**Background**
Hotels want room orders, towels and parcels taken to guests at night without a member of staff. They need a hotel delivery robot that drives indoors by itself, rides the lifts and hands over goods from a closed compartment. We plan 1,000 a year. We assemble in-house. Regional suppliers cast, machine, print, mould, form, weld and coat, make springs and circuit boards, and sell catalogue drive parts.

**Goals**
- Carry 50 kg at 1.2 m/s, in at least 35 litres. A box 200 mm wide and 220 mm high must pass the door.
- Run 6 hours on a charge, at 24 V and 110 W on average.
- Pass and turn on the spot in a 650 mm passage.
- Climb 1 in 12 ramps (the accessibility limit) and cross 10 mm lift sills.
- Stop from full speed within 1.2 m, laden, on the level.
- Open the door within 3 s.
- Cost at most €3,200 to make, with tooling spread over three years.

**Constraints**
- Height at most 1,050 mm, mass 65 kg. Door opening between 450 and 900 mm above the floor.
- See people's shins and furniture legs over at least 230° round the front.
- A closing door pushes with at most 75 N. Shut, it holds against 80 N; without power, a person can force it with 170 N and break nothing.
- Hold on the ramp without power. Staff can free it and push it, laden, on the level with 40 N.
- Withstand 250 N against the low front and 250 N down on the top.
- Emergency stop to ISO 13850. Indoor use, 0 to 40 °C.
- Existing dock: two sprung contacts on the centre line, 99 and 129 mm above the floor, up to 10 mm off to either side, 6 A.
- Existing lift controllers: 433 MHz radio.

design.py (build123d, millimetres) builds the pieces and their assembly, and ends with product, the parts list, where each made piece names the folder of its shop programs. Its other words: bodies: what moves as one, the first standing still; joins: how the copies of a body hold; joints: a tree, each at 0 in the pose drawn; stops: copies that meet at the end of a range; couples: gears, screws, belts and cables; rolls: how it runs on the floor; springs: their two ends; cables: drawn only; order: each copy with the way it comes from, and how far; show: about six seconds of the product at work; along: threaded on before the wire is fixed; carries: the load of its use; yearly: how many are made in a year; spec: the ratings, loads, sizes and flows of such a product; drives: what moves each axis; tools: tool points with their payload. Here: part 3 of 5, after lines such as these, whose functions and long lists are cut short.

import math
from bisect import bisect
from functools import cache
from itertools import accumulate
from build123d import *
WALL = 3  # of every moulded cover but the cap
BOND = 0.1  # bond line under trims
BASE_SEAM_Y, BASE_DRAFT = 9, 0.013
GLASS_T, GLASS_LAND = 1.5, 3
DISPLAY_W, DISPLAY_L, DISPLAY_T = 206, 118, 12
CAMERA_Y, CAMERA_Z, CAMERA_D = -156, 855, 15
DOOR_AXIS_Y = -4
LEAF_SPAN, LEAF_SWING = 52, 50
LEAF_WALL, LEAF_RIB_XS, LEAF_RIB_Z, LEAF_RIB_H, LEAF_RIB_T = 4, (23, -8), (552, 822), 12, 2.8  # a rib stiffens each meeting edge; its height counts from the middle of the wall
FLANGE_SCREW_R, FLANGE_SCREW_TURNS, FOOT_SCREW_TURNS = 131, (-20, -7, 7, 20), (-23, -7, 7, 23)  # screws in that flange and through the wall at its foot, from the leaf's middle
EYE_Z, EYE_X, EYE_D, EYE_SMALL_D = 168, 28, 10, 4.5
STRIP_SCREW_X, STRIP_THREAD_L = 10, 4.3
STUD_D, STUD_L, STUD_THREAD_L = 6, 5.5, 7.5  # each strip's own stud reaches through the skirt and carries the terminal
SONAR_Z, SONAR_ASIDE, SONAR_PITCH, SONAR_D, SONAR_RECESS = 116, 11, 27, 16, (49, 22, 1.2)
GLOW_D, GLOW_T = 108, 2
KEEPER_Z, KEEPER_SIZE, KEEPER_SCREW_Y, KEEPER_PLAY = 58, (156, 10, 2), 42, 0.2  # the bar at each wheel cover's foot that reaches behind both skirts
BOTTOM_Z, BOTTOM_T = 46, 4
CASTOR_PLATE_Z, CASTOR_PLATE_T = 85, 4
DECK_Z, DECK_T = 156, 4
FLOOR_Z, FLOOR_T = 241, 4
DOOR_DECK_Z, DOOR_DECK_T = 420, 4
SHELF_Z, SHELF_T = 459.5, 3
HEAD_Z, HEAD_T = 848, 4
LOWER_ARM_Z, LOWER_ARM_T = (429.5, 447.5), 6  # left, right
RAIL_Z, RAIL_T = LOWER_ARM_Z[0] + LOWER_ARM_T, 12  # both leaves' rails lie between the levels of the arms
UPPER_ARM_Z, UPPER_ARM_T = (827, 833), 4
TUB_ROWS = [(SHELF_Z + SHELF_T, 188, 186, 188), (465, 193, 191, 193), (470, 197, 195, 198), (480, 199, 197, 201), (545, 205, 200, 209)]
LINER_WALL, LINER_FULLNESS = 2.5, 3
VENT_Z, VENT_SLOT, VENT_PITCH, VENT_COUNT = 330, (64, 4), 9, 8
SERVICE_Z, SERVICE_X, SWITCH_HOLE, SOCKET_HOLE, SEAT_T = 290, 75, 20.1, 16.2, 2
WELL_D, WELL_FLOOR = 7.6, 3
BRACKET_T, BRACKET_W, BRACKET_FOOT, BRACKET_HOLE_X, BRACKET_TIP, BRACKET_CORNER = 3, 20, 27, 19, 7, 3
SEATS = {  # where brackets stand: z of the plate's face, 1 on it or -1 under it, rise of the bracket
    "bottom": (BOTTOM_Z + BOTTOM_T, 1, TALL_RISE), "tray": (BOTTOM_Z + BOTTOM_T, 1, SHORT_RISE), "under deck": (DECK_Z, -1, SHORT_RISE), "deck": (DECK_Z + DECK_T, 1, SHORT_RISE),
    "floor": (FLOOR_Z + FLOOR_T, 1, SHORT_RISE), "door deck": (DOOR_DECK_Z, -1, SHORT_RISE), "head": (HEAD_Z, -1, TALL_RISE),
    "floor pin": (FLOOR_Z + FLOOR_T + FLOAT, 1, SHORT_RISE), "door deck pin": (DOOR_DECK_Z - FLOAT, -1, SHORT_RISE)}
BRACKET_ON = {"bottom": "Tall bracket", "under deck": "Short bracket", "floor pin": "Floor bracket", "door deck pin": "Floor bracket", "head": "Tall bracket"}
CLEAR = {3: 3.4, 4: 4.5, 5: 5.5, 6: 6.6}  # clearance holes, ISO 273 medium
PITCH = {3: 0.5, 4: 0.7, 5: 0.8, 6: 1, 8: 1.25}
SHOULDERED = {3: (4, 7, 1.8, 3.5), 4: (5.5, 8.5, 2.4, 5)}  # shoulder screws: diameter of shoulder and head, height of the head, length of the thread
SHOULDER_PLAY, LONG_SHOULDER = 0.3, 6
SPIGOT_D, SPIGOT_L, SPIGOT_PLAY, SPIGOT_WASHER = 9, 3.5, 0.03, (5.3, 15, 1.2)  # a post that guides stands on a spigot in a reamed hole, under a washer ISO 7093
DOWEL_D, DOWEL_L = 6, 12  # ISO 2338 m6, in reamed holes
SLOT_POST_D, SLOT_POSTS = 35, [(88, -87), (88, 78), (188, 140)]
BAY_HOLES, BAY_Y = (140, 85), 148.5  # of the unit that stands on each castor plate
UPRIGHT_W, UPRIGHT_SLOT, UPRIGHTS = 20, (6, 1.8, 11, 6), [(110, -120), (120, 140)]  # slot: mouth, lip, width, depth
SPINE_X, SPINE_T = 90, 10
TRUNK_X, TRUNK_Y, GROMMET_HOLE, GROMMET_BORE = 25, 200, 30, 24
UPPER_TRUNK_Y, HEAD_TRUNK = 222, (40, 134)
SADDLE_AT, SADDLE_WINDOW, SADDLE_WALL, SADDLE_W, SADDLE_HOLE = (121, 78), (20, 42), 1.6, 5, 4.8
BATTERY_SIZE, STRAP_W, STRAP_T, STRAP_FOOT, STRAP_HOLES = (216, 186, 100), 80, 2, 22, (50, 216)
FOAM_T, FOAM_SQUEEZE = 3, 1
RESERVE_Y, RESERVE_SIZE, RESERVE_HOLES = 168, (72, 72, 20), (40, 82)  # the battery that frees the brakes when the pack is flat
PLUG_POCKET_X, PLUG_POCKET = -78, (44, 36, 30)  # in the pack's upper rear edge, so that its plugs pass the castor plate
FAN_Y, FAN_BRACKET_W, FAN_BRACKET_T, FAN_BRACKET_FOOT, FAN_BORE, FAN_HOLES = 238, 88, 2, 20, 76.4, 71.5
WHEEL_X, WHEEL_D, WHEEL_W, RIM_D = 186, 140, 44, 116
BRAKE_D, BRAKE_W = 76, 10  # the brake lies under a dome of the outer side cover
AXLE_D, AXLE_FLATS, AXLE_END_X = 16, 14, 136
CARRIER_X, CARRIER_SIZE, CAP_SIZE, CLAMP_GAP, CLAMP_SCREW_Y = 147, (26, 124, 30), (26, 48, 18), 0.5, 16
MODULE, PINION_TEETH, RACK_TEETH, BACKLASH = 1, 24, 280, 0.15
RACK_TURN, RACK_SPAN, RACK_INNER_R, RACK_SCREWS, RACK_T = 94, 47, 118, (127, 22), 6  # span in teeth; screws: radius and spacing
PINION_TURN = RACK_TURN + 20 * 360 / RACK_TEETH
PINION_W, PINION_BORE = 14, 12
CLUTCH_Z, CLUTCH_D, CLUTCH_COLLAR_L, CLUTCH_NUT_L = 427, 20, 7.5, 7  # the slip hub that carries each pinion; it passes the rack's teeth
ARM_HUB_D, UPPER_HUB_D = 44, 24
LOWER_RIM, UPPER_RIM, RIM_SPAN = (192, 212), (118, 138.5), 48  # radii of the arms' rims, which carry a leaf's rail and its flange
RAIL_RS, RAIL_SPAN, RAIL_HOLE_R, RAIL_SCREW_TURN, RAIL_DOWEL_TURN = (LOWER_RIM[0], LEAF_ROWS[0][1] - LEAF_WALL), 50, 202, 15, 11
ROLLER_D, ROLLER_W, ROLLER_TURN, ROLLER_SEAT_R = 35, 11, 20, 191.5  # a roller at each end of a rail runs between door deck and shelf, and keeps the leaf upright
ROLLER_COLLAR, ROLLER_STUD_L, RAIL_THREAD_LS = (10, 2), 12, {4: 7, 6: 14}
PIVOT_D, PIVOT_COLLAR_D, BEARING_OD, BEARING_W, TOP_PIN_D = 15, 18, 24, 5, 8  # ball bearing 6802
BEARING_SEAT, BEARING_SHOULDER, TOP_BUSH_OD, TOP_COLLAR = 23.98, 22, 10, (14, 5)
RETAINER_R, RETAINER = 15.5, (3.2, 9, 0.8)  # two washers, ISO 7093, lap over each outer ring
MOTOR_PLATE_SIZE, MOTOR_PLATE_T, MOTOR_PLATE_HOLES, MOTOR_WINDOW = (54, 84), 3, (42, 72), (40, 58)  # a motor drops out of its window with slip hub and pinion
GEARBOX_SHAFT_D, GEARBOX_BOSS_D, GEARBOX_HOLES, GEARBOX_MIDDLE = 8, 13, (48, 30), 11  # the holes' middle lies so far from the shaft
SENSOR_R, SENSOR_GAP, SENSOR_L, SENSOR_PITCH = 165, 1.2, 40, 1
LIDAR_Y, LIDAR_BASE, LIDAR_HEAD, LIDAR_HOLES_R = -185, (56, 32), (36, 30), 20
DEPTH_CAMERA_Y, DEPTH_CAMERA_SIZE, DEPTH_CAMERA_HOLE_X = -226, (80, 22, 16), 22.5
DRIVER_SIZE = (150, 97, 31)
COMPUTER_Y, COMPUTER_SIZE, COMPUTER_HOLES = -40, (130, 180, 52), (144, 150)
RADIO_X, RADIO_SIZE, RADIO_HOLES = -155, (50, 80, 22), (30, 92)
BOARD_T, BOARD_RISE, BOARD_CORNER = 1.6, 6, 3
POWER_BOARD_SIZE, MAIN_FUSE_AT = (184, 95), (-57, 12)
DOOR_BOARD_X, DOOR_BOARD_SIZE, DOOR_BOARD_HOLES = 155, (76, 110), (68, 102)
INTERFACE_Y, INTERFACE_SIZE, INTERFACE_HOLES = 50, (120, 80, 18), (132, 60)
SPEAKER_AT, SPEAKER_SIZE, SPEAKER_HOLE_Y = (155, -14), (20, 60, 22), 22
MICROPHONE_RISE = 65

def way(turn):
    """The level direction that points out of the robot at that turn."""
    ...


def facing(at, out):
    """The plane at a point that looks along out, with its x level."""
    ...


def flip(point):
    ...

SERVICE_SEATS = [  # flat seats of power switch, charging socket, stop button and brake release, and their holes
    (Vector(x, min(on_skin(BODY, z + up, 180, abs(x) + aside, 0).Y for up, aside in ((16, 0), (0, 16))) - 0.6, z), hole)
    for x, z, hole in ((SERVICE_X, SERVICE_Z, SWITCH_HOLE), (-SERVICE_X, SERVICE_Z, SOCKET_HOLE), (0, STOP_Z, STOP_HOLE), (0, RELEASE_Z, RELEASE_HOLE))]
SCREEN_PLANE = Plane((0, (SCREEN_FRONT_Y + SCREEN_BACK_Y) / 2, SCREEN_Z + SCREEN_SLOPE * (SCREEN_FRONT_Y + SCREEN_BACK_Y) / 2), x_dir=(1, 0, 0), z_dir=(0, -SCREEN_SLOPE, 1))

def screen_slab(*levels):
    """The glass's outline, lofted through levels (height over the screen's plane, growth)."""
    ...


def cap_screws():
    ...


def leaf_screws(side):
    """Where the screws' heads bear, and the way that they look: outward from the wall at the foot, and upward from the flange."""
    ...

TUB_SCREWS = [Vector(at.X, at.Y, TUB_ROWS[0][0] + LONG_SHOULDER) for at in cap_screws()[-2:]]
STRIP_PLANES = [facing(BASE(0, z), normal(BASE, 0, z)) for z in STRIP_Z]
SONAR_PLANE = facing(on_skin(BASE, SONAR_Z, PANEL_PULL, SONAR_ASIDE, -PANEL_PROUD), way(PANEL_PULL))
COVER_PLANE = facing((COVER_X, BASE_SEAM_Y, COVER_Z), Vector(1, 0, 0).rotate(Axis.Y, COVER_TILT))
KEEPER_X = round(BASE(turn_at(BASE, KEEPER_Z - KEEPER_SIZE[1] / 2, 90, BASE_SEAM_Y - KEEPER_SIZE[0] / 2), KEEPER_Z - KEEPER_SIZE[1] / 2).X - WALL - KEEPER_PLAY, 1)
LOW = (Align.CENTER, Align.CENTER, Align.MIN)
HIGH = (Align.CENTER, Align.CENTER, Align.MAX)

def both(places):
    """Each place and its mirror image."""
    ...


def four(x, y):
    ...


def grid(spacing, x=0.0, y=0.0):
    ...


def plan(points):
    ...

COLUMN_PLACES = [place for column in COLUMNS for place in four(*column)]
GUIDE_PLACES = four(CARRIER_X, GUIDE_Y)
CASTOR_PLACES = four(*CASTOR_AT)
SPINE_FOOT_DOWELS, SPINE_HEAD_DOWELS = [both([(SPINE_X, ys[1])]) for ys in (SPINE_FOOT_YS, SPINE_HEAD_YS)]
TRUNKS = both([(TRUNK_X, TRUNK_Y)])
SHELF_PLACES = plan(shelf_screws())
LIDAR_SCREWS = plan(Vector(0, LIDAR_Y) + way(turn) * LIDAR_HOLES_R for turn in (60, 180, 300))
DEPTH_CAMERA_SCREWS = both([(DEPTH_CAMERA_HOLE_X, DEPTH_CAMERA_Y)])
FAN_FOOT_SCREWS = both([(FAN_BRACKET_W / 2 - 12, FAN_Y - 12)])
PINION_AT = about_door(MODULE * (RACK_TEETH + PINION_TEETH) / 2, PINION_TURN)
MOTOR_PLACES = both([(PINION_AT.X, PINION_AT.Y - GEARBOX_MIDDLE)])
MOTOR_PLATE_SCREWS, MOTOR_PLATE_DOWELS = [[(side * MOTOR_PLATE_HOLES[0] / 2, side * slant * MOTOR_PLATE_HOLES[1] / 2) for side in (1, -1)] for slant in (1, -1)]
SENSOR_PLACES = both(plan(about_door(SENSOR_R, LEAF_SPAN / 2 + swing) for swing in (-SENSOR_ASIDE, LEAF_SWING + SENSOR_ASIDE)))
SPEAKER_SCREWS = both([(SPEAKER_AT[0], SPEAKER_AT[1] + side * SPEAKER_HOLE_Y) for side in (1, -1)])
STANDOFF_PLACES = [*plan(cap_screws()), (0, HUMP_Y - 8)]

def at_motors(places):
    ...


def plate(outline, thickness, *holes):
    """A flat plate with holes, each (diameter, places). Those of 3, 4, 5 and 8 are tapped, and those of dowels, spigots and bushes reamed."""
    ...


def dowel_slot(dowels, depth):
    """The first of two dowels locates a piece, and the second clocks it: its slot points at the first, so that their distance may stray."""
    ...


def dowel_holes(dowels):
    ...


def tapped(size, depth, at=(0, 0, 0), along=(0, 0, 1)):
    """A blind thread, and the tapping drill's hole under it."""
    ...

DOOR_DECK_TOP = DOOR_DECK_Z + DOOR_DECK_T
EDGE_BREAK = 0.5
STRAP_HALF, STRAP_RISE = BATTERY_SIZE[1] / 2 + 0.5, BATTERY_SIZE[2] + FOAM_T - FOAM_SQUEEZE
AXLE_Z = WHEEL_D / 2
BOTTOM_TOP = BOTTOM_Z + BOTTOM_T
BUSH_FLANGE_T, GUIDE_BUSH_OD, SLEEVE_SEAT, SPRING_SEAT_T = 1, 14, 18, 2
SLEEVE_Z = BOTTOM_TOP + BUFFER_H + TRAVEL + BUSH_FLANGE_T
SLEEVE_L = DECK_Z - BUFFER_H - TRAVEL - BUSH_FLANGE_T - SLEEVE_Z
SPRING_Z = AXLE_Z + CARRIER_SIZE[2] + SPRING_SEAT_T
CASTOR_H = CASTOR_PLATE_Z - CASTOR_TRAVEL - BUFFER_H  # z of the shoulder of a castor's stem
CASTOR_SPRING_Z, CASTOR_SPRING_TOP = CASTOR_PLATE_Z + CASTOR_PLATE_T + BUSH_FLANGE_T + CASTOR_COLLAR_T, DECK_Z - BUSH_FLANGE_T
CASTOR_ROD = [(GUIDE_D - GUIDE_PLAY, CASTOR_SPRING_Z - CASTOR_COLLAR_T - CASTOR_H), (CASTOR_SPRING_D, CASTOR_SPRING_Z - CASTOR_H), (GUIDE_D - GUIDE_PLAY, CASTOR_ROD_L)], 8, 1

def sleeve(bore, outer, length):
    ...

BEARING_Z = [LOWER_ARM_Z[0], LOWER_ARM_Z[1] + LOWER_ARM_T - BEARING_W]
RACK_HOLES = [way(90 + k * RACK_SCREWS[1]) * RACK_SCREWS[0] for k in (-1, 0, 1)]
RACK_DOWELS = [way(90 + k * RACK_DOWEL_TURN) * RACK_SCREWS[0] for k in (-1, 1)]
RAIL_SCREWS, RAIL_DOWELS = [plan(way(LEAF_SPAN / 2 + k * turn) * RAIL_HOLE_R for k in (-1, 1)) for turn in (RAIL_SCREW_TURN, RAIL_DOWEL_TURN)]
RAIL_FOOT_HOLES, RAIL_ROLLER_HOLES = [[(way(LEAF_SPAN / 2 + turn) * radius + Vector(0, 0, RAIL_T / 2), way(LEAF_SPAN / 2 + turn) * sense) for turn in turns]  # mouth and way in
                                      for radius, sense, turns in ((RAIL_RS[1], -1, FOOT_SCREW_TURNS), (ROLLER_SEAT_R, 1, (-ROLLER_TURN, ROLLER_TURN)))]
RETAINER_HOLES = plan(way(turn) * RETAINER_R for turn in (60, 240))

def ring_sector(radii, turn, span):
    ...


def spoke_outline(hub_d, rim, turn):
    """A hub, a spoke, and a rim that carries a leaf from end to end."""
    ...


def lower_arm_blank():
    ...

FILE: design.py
def make_lower_arm():
    """It carries a leaf's rail on its rim and the rack on its sector; turned over, it serves the other leaf."""
    with BuildPart() as arm:
        add(lower_arm_blank())
        Cylinder(BEARING_SEAT / 2, BEARING_W, align=LOW, mode=Mode.SUBTRACT)
        Cone(BEARING_SEAT / 2 + EDGE_BREAK, BEARING_SEAT / 2, EDGE_BREAK, align=LOW, mode=Mode.SUBTRACT)
    return arm.part


def rail_blank():
    with BuildSketch() as outline:
        add(ring_sector(RAIL_RS, LEAF_SPAN / 2, RAIL_SPAN))
        fillet(outline.vertices(), 2)
        for k in (-1, 1):  # flat seats of the rollers
            with Locations(Rot(0, 0, LEAF_SPAN / 2 + k * ROLLER_TURN - 90) * Pos(ROLLER_SEAT_R, 0)):
                Rectangle(5, 28, align=(Align.MIN, Align.CENTER))
    return plate(outline.sketch, RAIL_T, (4, RAIL_SCREWS), *dowel_holes(RAIL_DOWELS))


def make_leaf_rail():
    """The leaf is screwed to its outside, and two rollers into its inside. Their holes go through, so that a key reaches each stud."""
    with BuildPart() as rail:
        add(rail_blank())
        add(dowel_slot(RAIL_DOWELS, RAIL_T), mode=Mode.SUBTRACT)
        add([tapped(size, RAIL_THREAD_LS[size], at, along) for size, holes in ((4, RAIL_FOOT_HOLES), (6, RAIL_ROLLER_HOLES)) for at, along in holes], mode=Mode.SUBTRACT)
        with Locations(*[Plane(at, z_dir=along) for at, along in RAIL_ROLLER_HOLES]):
            Cylinder((6 - PITCH[6]) / 2, RAIL_RS[1] - ROLLER_SEAT_R + 1, align=LOW, mode=Mode.SUBTRACT)
    return rail.part


def make_upper_arm():
    with BuildPart() as arm:
        add(plate(spoke_outline(UPPER_HUB_D, UPPER_RIM, 90), UPPER_ARM_T, (4, plan(way(90 + turn) * FLANGE_SCREW_R for turn in FLANGE_SCREW_TURNS))))
        with Locations((0, 0, UPPER_ARM_T)):
            CounterSinkHole(TOP_BUSH_OD / 2, TOP_BUSH_OD / 2 + EDGE_BREAK, counter_sink_angle=90)  # H7
    return arm.part


def tooth_gap(teeth):
    """The gap between two involute teeth of 20 degrees, half a pitch past +x."""
    pitch_r = MODULE * teeth / 2
    base_r = pitch_r * math.cos(math.radians(20))

    def flank(radius, side):
        rolled = math.acos(base_r / max(radius, base_r))
        half = (math.pi / 2 + BACKLASH / MODULE) / teeth + math.tan(rolled) - rolled - (math.tan(math.radians(20)) - math.radians(20))
        return Vector(radius, 0).rotate(Axis.Z, math.degrees(math.pi / teeth + side * half))
    root = pitch_r - 1.25 * MODULE
    with BuildSketch() as gap:
        with BuildLine():
            sides = [ThreePointArc([flank(radius, side) for radius in (max(base_r, root), pitch_r + 0.2 * MODULE, pitch_r + 1.25 * MODULE)]) for side in (1, -1)]
            Line(sides[0] @ 1, sides[1] @ 1)
            Polyline(sides[0] @ 0, *[flank(root, side) for side in (1, -1) if root < base_r], sides[1] @ 0)
        make_face()
    return gap.sketch

def rack_blank():
    outline = ring_sector((RACK_INNER_R, MODULE * (RACK_TEETH / 2 + 1)), 90, RACK_SPAN * 360 / RACK_TEETH)
    return plate(outline, RACK_T, (CLEAR[4], plan(RACK_HOLES)), *dowel_holes(plan(RACK_DOWELS)))


def make_rack():
    with BuildPart() as rack:
        add(rack_blank())
        add(dowel_slot(RACK_DOWELS, RACK_T), mode=Mode.SUBTRACT)
        extrude([tooth_gap(RACK_TEETH).rotate(Axis.Z, k * 360 / RACK_TEETH).face() for k in range(-RACK_SPAN // 2, RACK_SPAN // 2 + 1)], amount=RACK_T, dir=(0, 0, 1), mode=Mode.SUBTRACT)
    return rack.part


def make_pinion():
    with BuildPart() as pinion:
        with BuildSketch():
            Circle(MODULE * (PINION_TEETH / 2 + 1))
            with PolarLocations(0, PINION_TEETH):
                add(tooth_gap(PINION_TEETH), mode=Mode.SUBTRACT)
        extrude(amount=PINION_W)
        Hole(PINION_BORE / 2)  # H7, on the seat of the slip hub
    return pinion.part


# ======================================================================== Boards
def board(size, holes, *more):
    with BuildSketch() as outline:
        RectangleRounded(*size, BOARD_CORNER)
    return plate(outline.sketch, BOARD_T, (3.2, grid(holes)), *more)


def make_power_board():
    return board(POWER_BOARD_SIZE, BAY_HOLES, (2.4, [MAIN_FUSE_AT]))


def make_door_board():
    return board(DOOR_BOARD_SIZE, DOOR_BOARD_HOLES)


# ======================================================================== Bought parts
HEADS = {  # diameter and height of the head, and width of its socket
    ("ISO7380", 3): (5.7, 1.65, 2), ("ISO7380", 4): (7.6, 2.2, 2.5), ("ISO7380", 5): (9.5, 2.75, 3), ("ISO7380", 6): (10.5, 3.3, 4), ("ISO4762", 6): (10, 6, 5)}
SCREWS = {name: ("ISO7380", size, length) for (size, length), names in {
    (6, 16): ["Post screw"], (6, 12): ["Column screw"], (5, 16): ["Spine screw"], (5, 12): ["Frame screw", "Spigot screw"], (4, 12): ["Rack screw", "Rail screw", "Fan screw"],
    (4, 8): ["Motor screw", "Motor plate screw", "Standoff screw", "Bracket screw", "Clip screw"], (4, 6): ["Floor screw", "Strap screw"],
    (3, 12): ["Board screw"], (3, 8): ["Sensor screw", "Terminal screw"], (3, 6): ["Unit screw", "Retainer screw"]}.items() for name in names}
SCREWS["Axle screw"] = ("ISO4762", 6, 30)
SHOULDER_SCREWS = {  # thread, and length of the shoulder: it is as long as the moulding is thick, and takes the preload
    "Cover screw": (3, WELL_FLOOR), "Strip screw": (3, WALL), "Cap screw": (4, WELL_FLOOR), "Leaf screw": (4, LEAF_WALL), "Tub screw": (4, LONG_SHOULDER), "Cover pin": (4, LONG_SHOULDER)}
TAPPING_L, BOSS_SCREW = 13, (3.5, 6.6, 2.9)  # thread, and diameter and height of the head
LUG_T, LUG_BARREL, LUG_REACH, SPRING_WASHER = 0.75, 3.3, 9, (3.1, 6.2, 0.8)  # ring terminal M3, and washer DIN 127
CASTOR_D, CASTOR_W, CASTOR_TREAD, CASTOR_TRAIL, CASTOR_PIN = 65, 50, 14, 20, 10
CASTOR_STEM_L, CASTOR_HEXAGON = 15, (17, 5)
GEARBOX_SIZE, GEARBOX_OUT, GEARBOX_FLAT, GEARBOX_MOTOR = (58, 40, 33), 25, 3, (31.5, 52)
FAN_SIZE, FAN_T, FAN_FLANGE, FAN_HUB, FAN_BLADES = 80, 25, 4, 35, 7
STOP_COLLAR, STOP_HEAD, STOP_RISE, STOP_TRAVEL, STOP_DEEP = (29.5, 11), (30, 19), 39, 5, 47
RELEASE_D, RELEASE_HEAD, RELEASE_KEY, RELEASE_TRAVEL = 12, (14, 1.5), (9, 4.5), 1.5  # barrel; diameter and height of head and key
RELEASE_DEEP, RELEASE_TAB, RELEASE_NUT = 18, 5, (14, 3)
STANDOFF_L, STANDOFF_STUD, STANDOFF_DEPTH = CASTOR_PLATE_Z - BOTTOM_TOP, 14, 12
BUSH_PRESS = 0.07  # a plastic bush is so much larger than its H7 seat
SOCKET_SIZE = (12, 8, 7)  # of the keyed sockets on the bought units


@cache
def make_screw(standard, size, length):
    head_d, head_h, socket = HEADS[standard, size]
    with BuildPart() as screw:
        with BuildSketch(Plane.XZ):
            with BuildLine():
                edge = (head_d / 2, head_h * (0.15 if standard == "ISO7380" else 0.9))
                crown = (socket * 0.62 if standard == "ISO7380" else head_d * 0.45, head_h)
                Polyline(crown, (0, head_h), (0, -length), (size * 0.39, -length), (size / 2, size * 0.12 - length), (size / 2, 0), (head_d / 2, 0), edge)
                RadiusArc(edge, crown, -head_d * 0.6)
            make_face()
        revolve(axis=Axis.Z)
        with BuildSketch(Plane.XY.offset(head_h)):
            RegularPolygon(socket / 2, 6, major_radius=False)
        extrude(amount=-head_h * 0.6, mode=Mode.SUBTRACT)
    return screw.part


@cache
def make_shoulder_screw(size, length):
    shoulder_d, head_d, head_h, thread_l = SHOULDERED[size]
    with BuildPart() as screw:
        Cylinder(head_d / 2, head_h, align=LOW)
        Cylinder(shoulder_d / 2, length, align=HIGH)
        Cylinder(size / 2, length + thread_l, align=HIGH)
        chamfer([screw.edges().sort_by(Axis.Z)[end] for end in (0, -1)], 0.4)
        with BuildSketch(Plane.XY.offset(head_h)):
            RegularPolygon(HEADS["ISO7380", size][2] / 2, 6, major_radius=False)
        extrude(amount=-head_h, mode=Mode.SUBTRACT)
    return screw.part


def make_tapping_screw(d, head_d, head_h):
    with BuildPart() as screw:
        Cylinder(head_d / 2, head_h, align=LOW)
        fillet(screw.edges().sort_by(Axis.Z)[-1], 0.35 * d)
        with Locations((0, 0, head_h)), PolarLocations(0, 2, angular_range=180):
            Box(d, 0.8, head_h, mode=Mode.SUBTRACT)
        Cylinder(d / 2, TAPPING_L, align=HIGH)
        chamfer(screw.edges().sort_by(Axis.Z)[0], 0.4 * d, 0.8 * d, reference=screw.faces().sort_by(Axis.Z)[0])
    return screw.part


def make_set_screw(size, length):
    with BuildPart() as screw:
        Cylinder(size / 2, length, align=HIGH)
        chamfer(screw.edges().sort_by(Axis.Z)[0], 0.45)
        with BuildSketch():
            RegularPolygon(size / 4, 6, major_radius=False)
        extrude(amount=-0.49 * size, mode=Mode.SUBTRACT)
    return screw.part


def make_dowel():
    with BuildPart() as dowel:
        Cylinder(DOWEL_D / 2, DOWEL_L, align=LOW)
        chamfer(dowel.edges().filter_by(GeomType.CIRCLE), 0.1 * DOWEL_D)
    return dowel.part


def hexagon(across, length, size, depth=None):
    """A nut, or a standoff with a thread of that depth in each end."""
    with BuildPart() as part:
        with BuildSketch():
            RegularPolygon(across / 2, 6, major_radius=False, rotation=30)
        extrude(amount=length)
        with Locations((0, 0, 0), (0, 0, length - (depth or length))):
            Cylinder(size / 2, depth or length, align=LOW, mode=Mode.SUBTRACT)
    return part.part


def make_column_standoff():
    """Its stud clamps the castor plate to a column, and stays there when the tray or a guide plate comes off its other end."""
    with BuildPart() as standoff:
        add(hexagon(13, STANDOFF_L, 6, STANDOFF_DEPTH))
        Cylinder(6 / 2, 2 * STANDOFF_STUD)
        chamfer(standoff.edges().sort_by(Axis.Z)[0], 0.6)
    return standoff.part


def make_flanged_bush(bore, length, flange):
    with BuildPart() as bush:
        Cylinder((bore + 2 + BUSH_PRESS) / 2, length - BUSH_FLANGE_T, align=HIGH)
        chamfer(bush.edges().sort_by(Axis.Z)[0], 0.4)
        Cylinder(flange / 2, BUSH_FLANGE_T, align=LOW)
        Hole(bore / 2)
    return bush.part


def make_grommet():
    with BuildPart() as grommet:
        Cylinder(GROMMET_HOLE / 2 + 3, 2, align=LOW)
        fillet(grommet.edges().sort_by(Axis.Z)[-1], 1)
        with Locations((0, 0, -DECK_T)):  # the lip that snaps under the plate
            Cone(GROMMET_HOLE / 2 - 0.5, GROMMET_HOLE / 2 + 0.7, 2, align=HIGH)
        Cylinder(GROMMET_HOLE / 2, DECK_T, align=HIGH)
        Hole(GROMMET_BORE / 2)
    return grommet.part


def make_wire_saddle():
    """A loop for the leads, on a split barb that snaps through the deck."""
    width, height = SADDLE_WINDOW
    with BuildPart() as saddle:
        with Locations((0, 0, -DECK_T)):
            Cone(1.6, SADDLE_HOLE / 2 + 0.4, 4, align=HIGH)
        Cylinder(SADDLE_HOLE / 2 - 0.1, DECK_T, align=HIGH)
        Box(1.6, 8, DECK_T + 4, align=HIGH, mode=Mode.SUBTRACT)
        with BuildSketch(Plane.XZ), Locations((0, height / 2 + SADDLE_WALL)):
            RectangleRounded(width + 2 * SADDLE_WALL, height + 2 * SADDLE_WALL, 3)
            RectangleRounded(width, height, 3 - SADDLE_WALL, mode=Mode.SUBTRACT)
        extrude(amount=SADDLE_W / 2, both=True)
    return saddle.part


def make_ring_terminal():
    with BuildPart() as terminal:
        with BuildSketch():
            Circle(5.7 / 2)
            Rectangle(4.8, 2.8, align=(Align.MIN, Align.CENTER))
            Circle(3.2 / 2, mode=Mode.SUBTRACT)
        extrude(amount=LUG_T)
        with BuildSketch(Plane.YZ.offset(LUG_REACH)), Locations((0, LUG_BARREL / 2)):
            Circle(LUG_BARREL / 2)
            Circle(LUG_BARREL / 2 - LUG_T, mode=Mode.SUBTRACT)
        extrude(amount=-4.8)
    return terminal.part


def make_fan_nut():
    with BuildPart() as nut:
        add(hexagon(7, 3.2, 4))
        add(sleeve(4, 6.6, 5))
    return nut.part


def make_foam_pad():
    """As sold; the strap squeezes it by a third."""
    with BuildPart() as pad:
        Box(STRAP_W - 5, BATTERY_SIZE[1] - 16, FOAM_T, align=LOW)
    return pad.part


def make_hub_stator():
    """Hollow axle with two flats, and the wound stator and the brake's magnet on it."""
    end, shoulder = AXLE_END_X - WHEEL_X, CARRIER_X + CARRIER_SIZE[0] / 2 - WHEEL_X
    with BuildPart() as stator:
        with BuildSketch(Plane.XY.offset(end)):
            Circle(AXLE_D / 2)
            Rectangle(AXLE_FLATS, AXLE_D, mode=Mode.INTERSECT)
            Circle(4, mode=Mode.SUBTRACT)
        extrude(amount=shoulder - end)
        with Locations((0, 0, shoulder)):
            Cylinder(10, WHEEL_W / 2 - 3 - shoulder, align=LOW)
        Cylinder(RIM_D / 2 - 9.5, WHEEL_W - 18)
        with Locations((0, 0, WHEEL_W / 2 - 6)):
            Cylinder(BRAKE_D / 2 - 3.5, BRAKE_W + 3, align=LOW)
    return stator.part


def make_hub_rotor():
    """Rim with the magnets, and its two side covers with their bearings."""
    with BuildPart() as rotor:
        Cylinder(RIM_D / 2, WHEEL_W)
        fillet(rotor.edges().filter_by(GeomType.CIRCLE), 1)
        Cylinder(RIM_D / 2 - 9, WHEEL_W - 17.6, mode=Mode.SUBTRACT)
        with Locations((0, 0, WHEEL_W / 2)):
            Cylinder(BRAKE_D / 2, BRAKE_W, align=LOW)
            Cylinder(10.05, WHEEL_W, align=HIGH, mode=Mode.SUBTRACT)
        with Locations((0, 0, WHEEL_W / 2 - 6.2)):
            Cylinder(BRAKE_D / 2 - 3, BRAKE_W + 3.4, align=LOW, mode=Mode.SUBTRACT)
        with Locations((0, 0, WHEEL_W / 2), (0, 0, -WHEEL_W / 2)), PolarLocations(RIM_D / 2 - 6, 6):
            Cylinder(3, 4, mode=Mode.SUBTRACT)
    return rotor.part


def make_tyre():
    with BuildPart() as tyre:
        Cylinder(WHEEL_D / 2, WHEEL_W)
        fillet(tyre.edges().filter_by(GeomType.CIRCLE), 9)
        Hole(RIM_D / 2)
    return tyre.part


CASTOR_AXLE = Location((CASTOR_TRAIL, 0, CASTOR_D / 2 - CASTOR_H), (90, 0, 0))
CASTOR_GAP, CASTOR_PIN_L = CASTOR_W - 2 * CASTOR_TREAD, 32


def make_castor_mount():
    """Threaded stem, hexagon and swivel pin; the stem's shoulder lies on z = 0."""
    with BuildPart() as mount:
        with BuildSketch():
            RegularPolygon(CASTOR_HEXAGON[0] / 2, 6, major_radius=False)
        extrude(amount=-CASTOR_HEXAGON[1])
        Cylinder(CASTOR_ROD[1] / 2, CASTOR_STEM_L, align=LOW)
        chamfer(mount.edges().sort_by(Axis.Z)[-1], 0.8)
        Cylinder(CASTOR_PIN / 2, CASTOR_PIN_L, align=HIGH)
    return mount.part


def make_castor_hood():
    """The body between the wheels, with the swivel's bearings and the axle."""
    with BuildPart() as hood:
        with Locations((0, 0, -CASTOR_HEXAGON[1] - 0.2)):
            Cylinder(CASTOR_GAP / 2 - 0.5, CASTOR_D / 2 + 4, align=HIGH)
        with Locations(CASTOR_AXLE):
            Cylinder(CASTOR_D * 0.3, CASTOR_GAP)
            Cylinder(4, CASTOR_W - 8)
        Cylinder(CASTOR_PIN / 2 + 0.1, CASTOR_PIN_L + 0.2, align=HIGH, mode=Mode.SUBTRACT)
    return hood.part


def make_castor_wheel():
    """Its outer face lies on z = 0."""
    with BuildPart() as wheel:
        Cylinder(CASTOR_D / 2, CASTOR_TREAD - 0.3, align=HIGH)
        fillet(wheel.edges().filter_by(GeomType.CIRCLE), 2.5)
        Cylinder(CASTOR_D * 0.36, 3, mode=Mode.SUBTRACT)
        Cylinder(CASTOR_D * 0.12, 3, align=HIGH)
        with Locations((0, 0, -3.9)):
            Cylinder(4.1, CASTOR_TREAD, align=HIGH, mode=Mode.SUBTRACT)
    return wheel.part


def make_door_gearbox():
    """Worm gearbox with its motor and the plug of its encoder."""
    length, _, height = GEARBOX_SIZE
    with BuildPart() as gearbox:
        with Locations((-GEARBOX_MIDDLE, 0, 0)):
            Box(*GEARBOX_SIZE, align=HIGH)
            fillet(gearbox.edges().filter_by(Axis.Z), 3)
            with GridLocations(*GEARBOX_HOLES, 2, 2):
                Cylinder(4 / 2, 6, align=HIGH, mode=Mode.SUBTRACT)
        with Locations(Location((-GEARBOX_MIDDLE - length / 2, 0, -height / 2), (0, -90, 0))):
            Cylinder(GEARBOX_MOTOR[0] / 2, GEARBOX_MOTOR[1], align=LOW)
            Box(SOCKET_SIZE[1], SOCKET_SIZE[0], GEARBOX_MOTOR[1] + SOCKET_SIZE[2], align=LOW)
        Cylinder((GEARBOX_BOSS_D - SPIGOT_PLAY) / 2, SPIGOT_L, align=LOW)
        chamfer(gearbox.edges().sort_by(Axis.Z)[-1], EDGE_BREAK)
        Hole(GEARBOX_SHAFT_D / 2 + 0.05)
    return gearbox.part


def make_door_motor_shaft():
    with BuildPart() as shaft:
        with Locations((0, 0, GEARBOX_OUT)):
            Cylinder(GEARBOX_SHAFT_D / 2 - 0.01, GEARBOX_OUT + GEARBOX_SIZE[2], align=HIGH)
        chamfer(shaft.edges().filter_by(GeomType.CIRCLE), 0.4)
        with Locations((GEARBOX_FLAT + 4, 0, GEARBOX_OUT)):
            Box(8, 8, GEARBOX_OUT - 7, align=HIGH, mode=Mode.SUBTRACT)
    return shaft.part


CLUTCH_L = CLUTCH_COLLAR_L + PINION_W + CLUTCH_NUT_L + 2


def make_clutch_hub():
    """Collar with its friction lining and the hole for its set screw, seat for the pinion, and thread for the nut."""
    with BuildPart() as hub:
        Cylinder(CLUTCH_D / 2, CLUTCH_COLLAR_L, align=LOW)
        Cylinder(PINION_BORE / 2 - 0.02, CLUTCH_L, align=LOW)
        chamfer(hub.edges().sort_by(Axis.Z)[-1], EDGE_BREAK)
        Hole(GEARBOX_SHAFT_D / 2 + 0.01)
        with Locations(Plane.YZ.shift_origin((0, 0, CLUTCH_COLLAR_L / 2))):
            Cylinder(4 / 2, CLUTCH_D, align=LOW, mode=Mode.SUBTRACT)
    return hub.part


def make_clutch_nut():
    """Keyed pressure plate with the second lining, disc spring and locking nut; the lining's face lies on z = 0."""
    with BuildPart() as nut:
        add(hexagon(17, CLUTCH_NUT_L, PINION_BORE))
        add(sleeve(PINION_BORE, CLUTCH_D, CLUTCH_NUT_L - 4))
    return nut.part


def make_roller_stud():
    """Thread, collar and bearing pin; the collar seats on z = 0."""
    foot = ROLLER_COLLAR[1] + ROLLER_W
    with BuildPart() as stud:
        Cylinder(6 / 2, ROLLER_STUD_L, align=LOW)
        chamfer(stud.edges().sort_by(Axis.Z)[-1], 0.6)
        Cylinder(ROLLER_COLLAR[0] / 2, ROLLER_COLLAR[1] - 0.1, align=HIGH)
        Cylinder(8 / 2, foot, align=HIGH)
        with Locations((0, 0, -foot)):
            Cylinder(12 / 2, 1.5, align=LOW)
        with BuildSketch(Plane.XY.offset(-foot), Plane.XY.offset(ROLLER_STUD_L)):
            RegularPolygon(3 / 2, 6, major_radius=False)
        extrude(amount=3, both=True, mode=Mode.SUBTRACT)
    return stud.part


def make_roller():
    with BuildPart() as roller:
        with Locations((0, 0, -ROLLER_COLLAR[1] - ROLLER_W)):
            Cylinder(ROLLER_D / 2, ROLLER_W, align=LOW)
            fillet(roller.edges().filter_by(GeomType.CIRCLE), 3)
            Cylinder(12.4 / 2, 1.6, align=LOW, mode=Mode.SUBTRACT)
        Hole(8.1 / 2)
    return roller.part


def make_door_sensor():
    """Its face lies on z = 0."""
    with BuildPart() as sensor:
        Cylinder(8 / 2, SENSOR_L, align=HIGH)
        chamfer(sensor.edges().filter_by(GeomType.CIRCLE), 0.5)
    return sensor.part


def unit(size, sockets, ears=None, hole=CLEAR[3], threads=(), fins=0):
    """A boxed unit that stands on z = 0. sockets: (x, y, z) on its sides; ears: spacing of the holes in its base plate; threads: M3 in its underside."""
    with BuildPart() as box:
        Box(*size, align=LOW)
        fillet(box.edges().filter_by(Axis.Z), 3)
        if fins:
            with Locations((0, 0, size[2])), GridLocations(size[0] / (fins + 1), 0, fins, 1):
                Box(size[0] / (fins + 1) * 0.6, size[1], 16, mode=Mode.SUBTRACT)
        if ears:
            with BuildSketch():
                RectangleRounded(max(ears[0] + 10, size[0]), max(ears[1] + 10, size[1]), 3)
                with GridLocations(*ears, 2, 2):
                    Circle(hole / 2, mode=Mode.SUBTRACT)
            extrude(amount=2)
        for x, y, z in sockets:
            with Locations(facing((x, y, z), (x, 0, 0) if abs(x) == size[0] / 2 else (0, y, 0))):
                Box(*SOCKET_SIZE, align=LOW)
        for x, y in threads:
            with Locations((x, y)):
                Cylinder(3 / 2, 6, align=LOW, mode=Mode.SUBTRACT)
    return box.part


DRIVER_CASE = (DRIVER_SIZE[0], BAY_HOLES[1] - 9, DRIVER_SIZE[2])
SOCKETS = {  # of each boxed unit, in its own axes
    "battery": [(PLUG_POCKET_X + aside, BATTERY_SIZE[1] / 2 - PLUG_POCKET[1], BATTERY_SIZE[2] - 16) for aside in (10, -10)],  # power and CAN
    "driver": [(side * DRIVER_CASE[0] / 2, -28, z) for side in (1, -1) for z in (10, 24)],
    "computer": [(x, COMPUTER_SIZE[1] / 2, z) for z in (22, 36) for x in (-48, -24, 0, 24, 48)],
    "reserve": [(0, RESERVE_SIZE[1] / 2, 11)],
    "radio": [(0, RADIO_SIZE[1] / 2, 13)],
    "interface": [*[(x, INTERFACE_SIZE[1] / 2, 9) for x in (-18, 18, 36)], *[(x, -INTERFACE_SIZE[1] / 2, 9) for x in (-40, -14, 14, 40)]],
    "depth camera": [(-33, DEPTH_CAMERA_SIZE[1] / 2, 8)],
    "speaker": [(-SPEAKER_SIZE[0] / 2, 0, 9)]}


def make_battery():
    with BuildPart() as battery:
        add(unit(BATTERY_SIZE, []))
        fillet(battery.edges().group_by(Axis.Z)[-1], 2.5)
        with Locations((PLUG_POCKET_X, BATTERY_SIZE[1] / 2, BATTERY_SIZE[2])):
            Box(*PLUG_POCKET, align=(Align.CENTER, Align.MAX, Align.MAX), mode=Mode.SUBTRACT)
        with Locations(*[facing(at, (0, 1, 0)) for at in SOCKETS["battery"]]):
            Box(*SOCKET_SIZE, align=LOW)
        with Locations(*[(x, y, BATTERY_SIZE[2]) for x, y in both([(STRAP_W / 2 + 5.2, 0)])]):  # ribs beside the strap
            Box(10, BATTERY_SIZE[1] - 20, STRAP_RISE + STRAP_T - BATTERY_SIZE[2], align=LOW)
    return battery.part


def make_reserve_battery():
    return unit(RESERVE_SIZE, SOCKETS["reserve"], RESERVE_HOLES)


def make_wheel_driver():
    return unit(DRIVER_CASE, SOCKETS["driver"], BAY_HOLES, fins=14)


def make_computer():
    return unit(COMPUTER_SIZE, SOCKETS["computer"], COMPUTER_HOLES, CLEAR[4], fins=14)


def make_lift_radio():
    with BuildPart() as radio:
        add(unit(RADIO_SIZE, SOCKETS["radio"], RADIO_HOLES))
        with Locations((0, -25, RADIO_SIZE[2])):
            Cone(5, 3.5, 100, align=LOW)
    return radio.part


def make_interface_computer():
    with BuildPart() as computer:
        add(unit(INTERFACE_SIZE, SOCKETS["interface"], INTERFACE_HOLES))
        with Locations(*[facing((side * INTERFACE_SIZE[0] / 2, 0, 12), (side, 0, 0)) for side in (1, -1)]):  # aerials for Wi-Fi and 4G
            Cone(4.5, 3.5, 50, align=LOW)
    return computer.part


def make_speaker():
    with BuildPart() as speaker:
        add(unit(SPEAKER_SIZE, SOCKETS["speaker"], threads=[(0, side * SPEAKER_HOLE_Y) for side in (1, -1)]))
        with BuildSketch(Plane.YZ.shift_origin((0, 0, SPEAKER_SIZE[2] / 2)).offset(SPEAKER_SIZE[0] / 2)):
            SlotOverall(38, 17)
        extrude(amount=-2, taper=40, mode=Mode.SUBTRACT)
    return speaker.part


def make_depth_camera():
    with BuildPart() as camera:
        add(unit(DEPTH_CAMERA_SIZE, SOCKETS["depth camera"], threads=both([(DEPTH_CAMERA_HOLE_X, 0)])))
        with BuildSketch(Plane.XZ.offset(DEPTH_CAMERA_SIZE[1] / 2)):
            for x, d in ((-EYE_X, EYE_D), (0, EYE_SMALL_D), (EYE_X, EYE_D - 1)):
                with Locations((x, EYE_Z - DECK_Z - DECK_T)):
                    Circle(d / 2 - 0.3)
        extrude(amount=5.5)
    return camera.part


def make_lidar_base():
    with BuildPart() as base:
        Cylinder(LIDAR_BASE[0] / 2, LIDAR_BASE[1], align=LOW)
        fillet(base.edges().sort_by(Axis.Z)[-1], 3)
        with Locations((0, 0, LIDAR_BASE[1])):
            Cylinder(6.05, 20.2, mode=Mode.SUBTRACT)
        with Locations(facing((0, LIDAR_BASE[0] / 2 - 2, 8), (0, 1, 0))):
            Box(*SOCKET_SIZE, align=LOW)
        with Locations(*[(x, y - LIDAR_Y) for x, y in LIDAR_SCREWS]):
            Cylinder(3 / 2, 6, align=LOW, mode=Mode.SUBTRACT)
    return base.part


def make_lidar_head():
    with BuildPart() as head:
        with Locations((0, 0, 0.2)):
            Cylinder(LIDAR_HEAD[0] / 2, LIDAR_HEAD[1], align=LOW)
        fillet(head.edges().sort_by(Axis.Z)[-1], 2)
        Cylinder(6, 20)
        with Locations(*[facing((x, -LIDAR_HEAD[0] / 2, 18), way(0)) for x in (-6, 6)]):
            Cylinder(4, 7, mode=Mode.SUBTRACT)
    return head.part


def make_sonar():
    """Two transducers on a potted board; z = 0 is the face of the sensor panel."""
    with BuildPart() as sonar:
        with Locations((0, 0, -11)):
            Box(SONAR_PITCH + SONAR_D + 2, SONAR_D + 3, 6, align=HIGH)
            with GridLocations(SONAR_PITCH, 0, 2, 1):
                Cylinder(SONAR_D / 2, 8.6, align=LOW)
        chamfer(sonar.edges().group_by(Axis.Z)[-1], 0.6)
    return sonar.part


def make_camera():
    with BuildPart() as camera:
        Cylinder(CAMERA_D / 2, 21, align=HIGH)
        fillet(camera.edges().sort_by(Axis.Z)[-1], 1.5)
        Cone(2.5, 4.5, 1.5, align=HIGH, mode=Mode.SUBTRACT)
    return camera.part


def make_screen():
    """Cover glass with the touch display bonded behind it; the glass's face lies on z = 0."""
    with BuildPart() as screen:
        add(screen_slab((-GLASS_T - 0.1, 0), (-0.1, 0)).transform_shape(SCREEN_PLANE.forward_transform))
        with BuildSketch(Plane.XY.offset(-GLASS_T - 0.1)):
            RectangleRounded(DISPLAY_W, DISPLAY_L, 4)
        extrude(amount=-DISPLAY_T)
    return screen.part


def make_wheel_lamp():
    with BuildPart() as lamp:
        Cylinder(GLOW_D / 2, GLOW_T, align=HIGH)
    return lamp.part


def make_fan_frame():
    with BuildPart() as frame:
        with BuildSketch(Plane.XY, Plane.XY.offset(FAN_T - FAN_FLANGE)):
            RectangleRounded(FAN_SIZE, FAN_SIZE, 3.5)
        extrude(amount=FAN_FLANGE)
        Cylinder(FAN_SIZE / 2 - 0.2, FAN_T, align=LOW)
        Hole(FAN_BORE / 2)
        Cylinder(FAN_HUB / 2, 3, align=LOW)
        with PolarLocations(0, 2, angular_range=180):
            Box(FAN_BORE + 1, 4, 3, align=LOW)
        Cylinder(3, 15, align=LOW)
        with GridLocations(FAN_HOLES, FAN_HOLES, 2, 2):
            Hole(4.3 / 2)
    return frame.part


def make_fan_rotor():
    with BuildPart() as rotor:
        with Locations((0, 0, 3.2)):
            Cylinder(FAN_HUB / 2, FAN_T - 4, align=LOW)
            Cylinder(3.05, 12, align=LOW, mode=Mode.SUBTRACT)
        with PolarLocations(FAN_HUB / 2 + 8, FAN_BLADES), Locations(Location((0, 0, FAN_T / 2 + 1), (45, 0, 0))):
            Box(20.5, 21, 1.2)
    return rotor.part


def make_stop_body():
    """Collar and threaded body; the collar seats on z = 0."""
    with BuildPart() as body:
        Cylinder(STOP_COLLAR[0] / 2, STOP_COLLAR[1], align=LOW)
        fillet(body.edges().sort_by(Axis.Z)[-1], 1.2)
        Cylinder(22 / 2, 13, align=HIGH)
        with Locations((0, 0, STOP_COLLAR[1])):
            Cylinder(9.15, 2 * STOP_TRAVEL + 2, mode=Mode.SUBTRACT)
    return body.part


def make_stop_head():
    with BuildPart() as head:
        with Locations((0, 0, STOP_RISE)):
            Cylinder(STOP_HEAD[0] / 2, STOP_HEAD[1], align=HIGH)
        fillet(head.edges().sort_by(Axis.Z)[-1], STOP_HEAD[1] / 2)
        with Locations((0, 0, STOP_COLLAR[1] - 1)):
            Cylinder(9, STOP_RISE - STOP_COLLAR[1] - 2, align=LOW)
    return head.part


def make_stop_contacts():
    with BuildPart() as contacts:
        with Locations((0, 0, -13)):
            Box(STOP_COLLAR[0], STOP_COLLAR[0], 6, align=HIGH)
            fillet(contacts.edges().filter_by(Axis.Z), 2)
            with GridLocations(0, 10, 1, 2):
                Box(38, 9.7, STOP_DEEP - 13, align=HIGH)
    return contacts.part


def make_release_body():
    """Head, threaded barrel, switch block and two tabs; the head seats on z = 0."""
    with BuildPart() as body:
        Cylinder(RELEASE_HEAD[0] / 2, RELEASE_HEAD[1], align=LOW)
        chamfer(body.edges().sort_by(Axis.Z)[-1], 0.8)
        Cylinder(RELEASE_D / 2, RELEASE_D, align=HIGH)
        Cylinder(RELEASE_D / 2 - 1, RELEASE_DEEP, align=HIGH)
        with Locations((0, 0, -RELEASE_DEEP)), GridLocations(5, 0, 2, 1):
            Box(0.5, 2.2, RELEASE_TAB, align=HIGH)
        with Locations((0, 0, 2 - RELEASE_DEEP - RELEASE_TAB)), GridLocations(5, 0, 2, 1):
            Cylinder(0.6, 1, rotation=(0, 90, 0), mode=Mode.SUBTRACT)
        with Locations((0, 0, -RELEASE_TRAVEL - 1.1)):
            Cylinder(RELEASE_KEY[0] / 2 + 0.1, 9, align=LOW, mode=Mode.SUBTRACT)
    return body.part


def make_release_key():
    with BuildPart() as key:
        with Locations((0, 0, -1)):
            Cylinder(RELEASE_KEY[0] / 2, RELEASE_KEY[1], align=LOW)
        fillet(key.edges().sort_by(Axis.Z)[-1], 0.25)
    return key.part


def make_release_nut():
    with BuildPart() as nut:
        with BuildSketch(Plane.XY.offset(-SEAT_T)):
            RegularPolygon(RELEASE_NUT[0] / 2, 6, major_radius=False)
            Circle(RELEASE_D / 2 + 0.04, mode=Mode.SUBTRACT)
        extrude(amount=-RELEASE_NUT[1])
    return nut.part


def make_power_switch():
    with BuildPart() as switch:
        Cylinder(23 / 2, 2, align=LOW)
        fillet(switch.edges().sort_by(Axis.Z)[-1], 1)
        Cylinder(9.85, 14, align=HIGH)
        with Locations((0, 0, -SEAT_T - 0.05)):  # sprung wings
            Box(SWITCH_HOLE + 0.9, 4, 3, align=HIGH)
        Sphere(8.5, mode=Mode.SUBTRACT)
        with Locations((0, 0, -14)), GridLocations(0, 7, 1, 2):
            Box(4.8, 0.8, 8, align=HIGH)
    return switch.part


def make_rocker():
    with BuildPart() as rocker:
        with Locations(Rot(10, 0, 0)):
            Sphere(8.3)
            for side, align in ((1, Align.MIN), (-1, Align.MAX)):
                with Locations(Location((0, 0, 1.8), (side * 10, 0, 0))):
                    Box(25, 25, 16, align=(Align.CENTER, align, Align.MIN), mode=Mode.SUBTRACT)
    return rocker.part


def make_charging_socket():
    """GX16; its flange bears on the panel's back at z = 0."""
    with BuildPart() as socket:
        Cylinder(16 / 2, 11.5, align=LOW)
        Cylinder(13.2 / 2, 11.5, align=LOW, mode=Mode.SUBTRACT)
        Cylinder(19 / 2, 2.5, align=HIGH)
        Cylinder(16 / 2, 7.5, align=HIGH)
        with Locations((0, 0, -12)), PolarLocations(3.8, 3):
            Cylinder(1, 21.5, align=LOW)
    return socket.part


# ======================================================================== Where the copies stand; the left one comes first
def standing(places, z):
    return [Location((x, y, z)) for x, y in places]


def hanging(places, z):
    return [Location((x, y, z), (180, 0, 0)) for x, y in places]


def pointing(at, along):
    return Plane(at, z_dir=along).location


def on_seat(seat, tip, out):
    z, side, _ = SEATS[seat]
    return Plane((tip.X, tip.Y, z), x_dir=out, z_dir=(0, 0, side)).location


def seated(brackets, rise):
    return [on_seat(*bracket) for bracket in brackets if SEATS[bracket[0]][2] == rise]


def foot_screw(seat, tip, out):
    """A bracket's screw goes through its foot into the plate, or through the plate into its foot: each from the side that a straight driver reaches.
    A pin's shoulder stands in the plate's slot."""
    if BRACKET_ON[seat] == "Short bracket":
        return on_seat(seat, tip, out) * Pos(-BRACKET_HOLE_X, 0, BRACKET_T)
    return on_seat(seat, tip, out) * Location((-BRACKET_HOLE_X, 0, -{"bottom": BOTTOM_T, "head": HEAD_T}.get(seat, LONG_SHOULDER)), (180, 0, 0))


def about_leaf_axis(z, turn=90.0):
    return Location((0, DOOR_AXIS_Y, z), (0, 0, turn - 90))


DECK_TOP, FLOOR_TOP, HEAD_TOP, BAY_Z = DECK_Z + DECK_T, FLOOR_Z + FLOOR_T, HEAD_Z + HEAD_T, CASTOR_PLATE_Z + CASTOR_PLATE_T
HALF_TURN = Rot(0, 0, 180)
SIDES = [Location(), HALF_TURN]
WHEELS = [side * Location((WHEEL_X, 0, AXLE_Z), (0, 90, 0)) for side in SIDES]
CASTORS = [Location((x, y, CASTOR_H), (0, 0, 90)) for x, y in CASTOR_PLACES]
POWER_BOARD_AT, DOOR_BOARD_AT = Vector(0, BAY_Y, BAY_Z + BOARD_RISE), Vector(DOOR_BOARD_X, 0, FLOOR_TOP + BOARD_RISE)
BOARD_FEET = standing(grid(BAY_HOLES, 0, BAY_Y), BAY_Z) + standing(grid(DOOR_BOARD_HOLES, DOOR_BOARD_X), FLOOR_TOP)
TURNED_OVER = [Location(), Location((0, 0, LOWER_ARM_Z[0] + LOWER_ARM_Z[1] + LOWER_ARM_T), (0, 180, 0))]
RACKS = [side * about_leaf_axis(LOWER_ARM_Z[0] + LOWER_ARM_T, RACK_TURN) for side in TURNED_OVER]
CLUTCHES = [Location((side * PINION_AT.X, PINION_AT.Y, CLUTCH_Z), (0, 0, side * PINION_TURN + 90 + 180 / PINION_TEETH)) for side in (1, -1)]
SENSOR_FACES = [(x, y, LOWER_ARM_Z[x < 0] - SENSOR_GAP) for x, y in SENSOR_PLACES]
SONARS = [SONAR_PLANE, facing(flip(SONAR_PLANE.origin), flip(SONAR_PLANE.z_dir))]
LAMPS = [pointing(at, out) for at, out in ((COVER_PLANE.offset(-WALL - BOND).origin, COVER_PLANE.z_dir), (flip(COVER_PLANE.offset(-WALL - BOND).origin), flip(COVER_PLANE.z_dir)))]
SWITCH_SEAT, SOCKET_SEAT, STOP_SEAT, RELEASE_SEAT = [facing(at, way(180)).location for at, _ in SERVICE_SEATS]
FAN_SEAT = facing((0, FAN_Y - FAN_BRACKET_T, VENT_Z), way(0)).location
CAMERA_SEAT = pointing((0, CAMERA_Y, CAMERA_Z), way(0))

STANDOFF_TOPS = [*cap_screws(), Vector(*STANDOFF_PLACES[-1], HEAD_TOP + MICROPHONE_RISE)]
LOWER_ARMS = [side * about_leaf_axis(LOWER_ARM_Z[0]) for side in TURNED_OVER]
RETAINERS = [arm * place for arm in LOWER_ARMS for place in hanging(RETAINER_HOLES, 0)]
LUGS = [plane.location * Location((0, 0, -STUD_L), (0, 180, 0)) for plane in STRIP_PLANES]
SPIGOT_ENDS = standing(GUIDE_PLACES, DECK_TOP) + hanging(GUIDE_PLACES, BOTTOM_Z) + hanging(SHELF_PLACES[:1], DOOR_DECK_Z) + standing(SHELF_PLACES[:1], HEAD_TOP)
RAILS = [arm * Pos(0, 0, LOWER_ARM_T) for arm in LOWER_ARMS]
ROLLERS = [rail * pointing(at, out) for rail in RAILS for at, out in RAIL_ROLLER_HOLES]
GEARBOX_Z = DOOR_DECK_Z - MOTOR_PLATE_T
KEEPERS = [facing((side * KEEPER_X, BASE_SEAM_Y, KEEPER_Z), (-side, 0, 0)).location for side in (1, -1)]
HERE = [Location()]

PLACES = {
    "Battery tray": standing([(0, 0)], BOTTOM_Z),
    "Guide plate": [Location((0, 0, BOTTOM_Z)), Location((0, 0, BOTTOM_TOP), (0, 180, 0))],
    "Castor plate": [side * Pos(0, 0, CASTOR_PLATE_Z) for side in SIDES],
    "Column standoff": hanging(COLUMN_PLACES, CASTOR_PLATE_Z),
    "Column": standing(COLUMN_PLACES, BAY_Z),
    "Column screw": hanging(COLUMN_PLACES, BOTTOM_Z),
    "Castor mount": CASTORS,
    "Castor hood": CASTORS,
    "Castor wheel": [castor * CASTOR_AXLE * Rot(over, 0, 0) * Pos(0, 0, CASTOR_W / 2) for castor in CASTORS for over in (0, 180)],
    "Castor rod": standing(CASTOR_PLACES, CASTOR_H),
    "Castor bush": standing(CASTOR_PLACES, BAY_Z) + hanging(CASTOR_PLACES, DECK_Z),
    "Castor spring": standing(CASTOR_PLACES, CASTOR_SPRING_Z),
    "Battery": standing([(0, 0)], BOTTOM_TOP),
    "Foam pad": standing([(0, 0)], BOTTOM_TOP + BATTERY_SIZE[2]),
    "Battery strap": standing([(0, 0)], BOTTOM_TOP),
    "Strap screw": standing(grid(STRAP_HOLES), BOTTOM_TOP + STRAP_T),
    "Reserve battery": standing([(0, RESERVE_Y)], BOTTOM_TOP),
    "Wheel driver": [HALF_TURN * Pos(0, BAY_Y, BAY_Z)],
    "Power board": [Location(POWER_BOARD_AT)],
    "Door board": [Location(DOOR_BOARD_AT)],
    "Board spacer": BOARD_FEET,
    "Board screw": [foot * Pos(0, 0, BOARD_RISE + BOARD_T) for foot in BOARD_FEET],
    "Hub stator": WHEELS,
    "Hub rotor": WHEELS,
    "Tyre": WHEELS,
    "Wheel carrier": standing(both([(CARRIER_X, 0)]), AXLE_Z),
    "Axle cap": standing(both([(CARRIER_X, 0)]), AXLE_Z - CLAMP_GAP - CAP_SIZE[2]),
    "Axle screw": hanging(four(CARRIER_X, CLAMP_SCREW_Y), AXLE_Z - CLAMP_GAP - CAP_SIZE[2]),
    "Guide sleeve": standing(GUIDE_PLACES, SLEEVE_Z),
    "Guide bush": standing(GUIDE_PLACES, SLEEVE_Z + SLEEVE_L) + hanging(GUIDE_PLACES, SLEEVE_Z),
    "Guide post": standing(GUIDE_PLACES, BOTTOM_TOP - SPIGOT_L),
    "Spigot washer": SPIGOT_ENDS,
    "Spigot screw": [end * Pos(0, 0, SPIGOT_WASHER[2]) for end in SPIGOT_ENDS],
    "Buffer": hanging(GUIDE_PLACES, DECK_Z) + standing(GUIDE_PLACES, BOTTOM_TOP) + standing(CASTOR_PLACES, CASTOR_H),
    "Suspension spring": standing(GUIDE_PLACES, SPRING_Z),
    "Deck": standing([(0, 0)], DECK_Z),
    "Slot post": standing(both(SLOT_POSTS), DECK_TOP),
    "Post screw": hanging(both(SLOT_POSTS), DECK_Z) + standing(COLUMN_PLACES, DECK_TOP) + standing(both(SLOT_POSTS), FLOOR_TOP),
    "Grommet": standing(TRUNKS, DECK_TOP) + standing(TRUNKS, FLOOR_TOP) + standing([(0, UPPER_TRUNK_Y)], DOOR_DECK_TOP) + standing([HEAD_TRUNK], HEAD_TOP),
    "Wire saddle": hanging(four(*SADDLE_AT), DECK_Z),
    "Lidar base": standing([(0, LIDAR_Y)], DECK_TOP),
    "Lidar head": standing([(0, LIDAR_Y)], DECK_TOP + LIDAR_BASE[1]),
    "Depth camera": standing([(0, DEPTH_CAMERA_Y)], DECK_TOP),
    "Sensor screw": hanging(LIDAR_SCREWS + DEPTH_CAMERA_SCREWS, DECK_Z) + hanging(SPEAKER_SCREWS, HEAD_Z),
    "Charging strip": [plane.location for plane in STRIP_PLANES],
    "Strip screw": [plane.location * Location((side * STRIP_SCREW_X, 0, -WALL), (180, 0, 0)) for plane in STRIP_PLANES for side in (1, -1)],
    "Ring terminal": LUGS,
    "Spring washer": [lug * Pos(0, 0, LUG_T) for lug in LUGS],
    "Terminal screw": [lug * Pos(0, 0, LUG_T + SPRING_WASHER[2]) for lug in LUGS],
    "Sonar": [plane.location for plane in SONARS],
    "Wheel lamp": LAMPS,
    "Cover keeper": KEEPERS,
    "Keeper screw": [keeper * Pos(side * KEEPER_SCREW_Y, 0, KEEPER_SIZE[2]) for keeper in KEEPERS for side in (1, -1)],
    "Body floor": standing([(0, 0)], FLOOR_Z),
    "Upright": standing(both(UPRIGHTS), FLOOR_TOP),
    "Frame screw": hanging(both(UPRIGHTS), FLOOR_Z) + standing(both(UPRIGHTS), DOOR_DECK_TOP) + hanging(SHELF_PLACES[1:], DOOR_DECK_Z) + standing(SHELF_PLACES, SHELF_Z + SHELF_T),
    "Computer": standing([(0, COMPUTER_Y)], FLOOR_TOP),
    "Lift radio": standing([(RADIO_X, 0)], FLOOR_TOP),
    "Unit screw": standing(grid(BAY_HOLES, 0, -BAY_Y), BAY_Z + 2) + standing(grid(RADIO_HOLES, RADIO_X), FLOOR_TOP + 2) + standing(grid(INTERFACE_HOLES, 0, INTERFACE_Y), HEAD_TOP + 2)
    + standing(grid(RESERVE_HOLES, 0, RESERVE_Y), BOTTOM_TOP + 2),
    "Floor screw": standing(grid(COMPUTER_HOLES, 0, COMPUTER_Y) + FAN_FOOT_SCREWS, FLOOR_TOP + 2),
    "Fan bracket": [Location((0, FAN_Y, FLOOR_TOP), (0, 0, 90))],
    "Fan frame": [FAN_SEAT],
    "Fan rotor": [FAN_SEAT],
    "Fan screw": [FAN_SEAT * place for place in hanging(grid((FAN_HOLES, FAN_HOLES)), -FAN_BRACKET_T)],
    "Fan nut": [FAN_SEAT * place for place in standing(grid((FAN_HOLES, FAN_HOLES)), FAN_FLANGE)],
    "Door deck": standing([(0, 0)], DOOR_DECK_Z),
    "Motor plate": standing(MOTOR_PLACES, GEARBOX_Z),
    "Motor plate screw": hanging(at_motors(MOTOR_PLATE_SCREWS), GEARBOX_Z),
    "Door gearbox": [Location((x, y, GEARBOX_Z), (0, 0, 90)) for x, y in both(plan([PINION_AT]))],
    "Door motor shaft": [clutch * Pos(0, 0, GEARBOX_Z - CLUTCH_Z) for clutch in CLUTCHES],
    "Motor screw": standing(at_motors(grid(GEARBOX_HOLES[::-1])), DOOR_DECK_Z),
    "Clutch hub": CLUTCHES,
    "Pinion": [clutch * Pos(0, 0, CLUTCH_COLLAR_L) for clutch in CLUTCHES],
    "Clutch nut": [clutch * Pos(0, 0, CLUTCH_COLLAR_L + PINION_W) for clutch in CLUTCHES],
    "Set screw": [clutch * Location((GEARBOX_FLAT + 5, 0, CLUTCH_COLLAR_L / 2), (0, 90, 0)) for clutch in CLUTCHES],
    "Door sensor": [Location(face) for face in SENSOR_FACES],
    "Sensor nut": hanging(SENSOR_PLACES, DOOR_DECK_Z),
    "Pivot post": [about_leaf_axis(DOOR_DECK_TOP - SPIGOT_L)],
    "Shelf post": standing(SHELF_PLACES[1:], DOOR_DECK_TOP),
    "Bearing inner ring": [about_leaf_axis(z) for z in BEARING_Z],
    "Bearing outer ring": [about_leaf_axis(z) for z in BEARING_Z],
    "Bearing spacer": [about_leaf_axis(BEARING_Z[0] + BEARING_W)],
    "Top sleeve": [about_leaf_axis(BEARING_Z[1] + BEARING_W)],
    "Lower arm": LOWER_ARMS,
    "Retainer": RETAINERS,
    "Retainer screw": [washer * Pos(0, 0, RETAINER[2]) for washer in RETAINERS],
    "Rack": RACKS,
    "Rack screw": [rack * place for rack in RACKS for place in standing(plan(RACK_HOLES), RACK_T)],
    "Dowel": [rack * place for rack in RACKS for place in standing(plan(RACK_DOWELS), -LOWER_ARM_T)] + standing(SPINE_FOOT_DOWELS, DOOR_DECK_Z) + hanging(SPINE_HEAD_DOWELS, HEAD_TOP)
    + [arm * place for arm in LOWER_ARMS for place in standing(RAIL_DOWELS, 0)] + hanging(at_motors(MOTOR_PLATE_DOWELS), DOOR_DECK_TOP),
    "Leaf rail": RAILS,
    "Rail screw": [arm * place for arm in LOWER_ARMS for place in hanging(RAIL_SCREWS, 0)],
    "Roller stud": ROLLERS,
    "Roller": ROLLERS,
    "Upper arm": [about_leaf_axis(z, side * LEAF_SPAN / 2) for z, side in zip(UPPER_ARM_Z, (1, -1))],
    "Top bush": [about_leaf_axis(z + UPPER_ARM_T) for z in UPPER_ARM_Z],
    "Top pin": hanging(SHELF_PLACES[:1], HEAD_Z + SPIGOT_L),
    "Leaf screw": [pointing(at, out) for side in (1, -1) for at, out in leaf_screws(side)],
    "Shelf": standing([(0, 0)], SHELF_Z),
    "Tub screw": [Location(at) for at in TUB_SCREWS],
    "Mat": standing([(0, 0)], TUB_ROWS[0][0] + LINER_WALL),
    "Spine bar": [Plane.YZ.shift_origin((0, 0, DOOR_DECK_TOP)).offset(side * SPINE_X - SPINE_T / 2).location for side in (1, -1)],
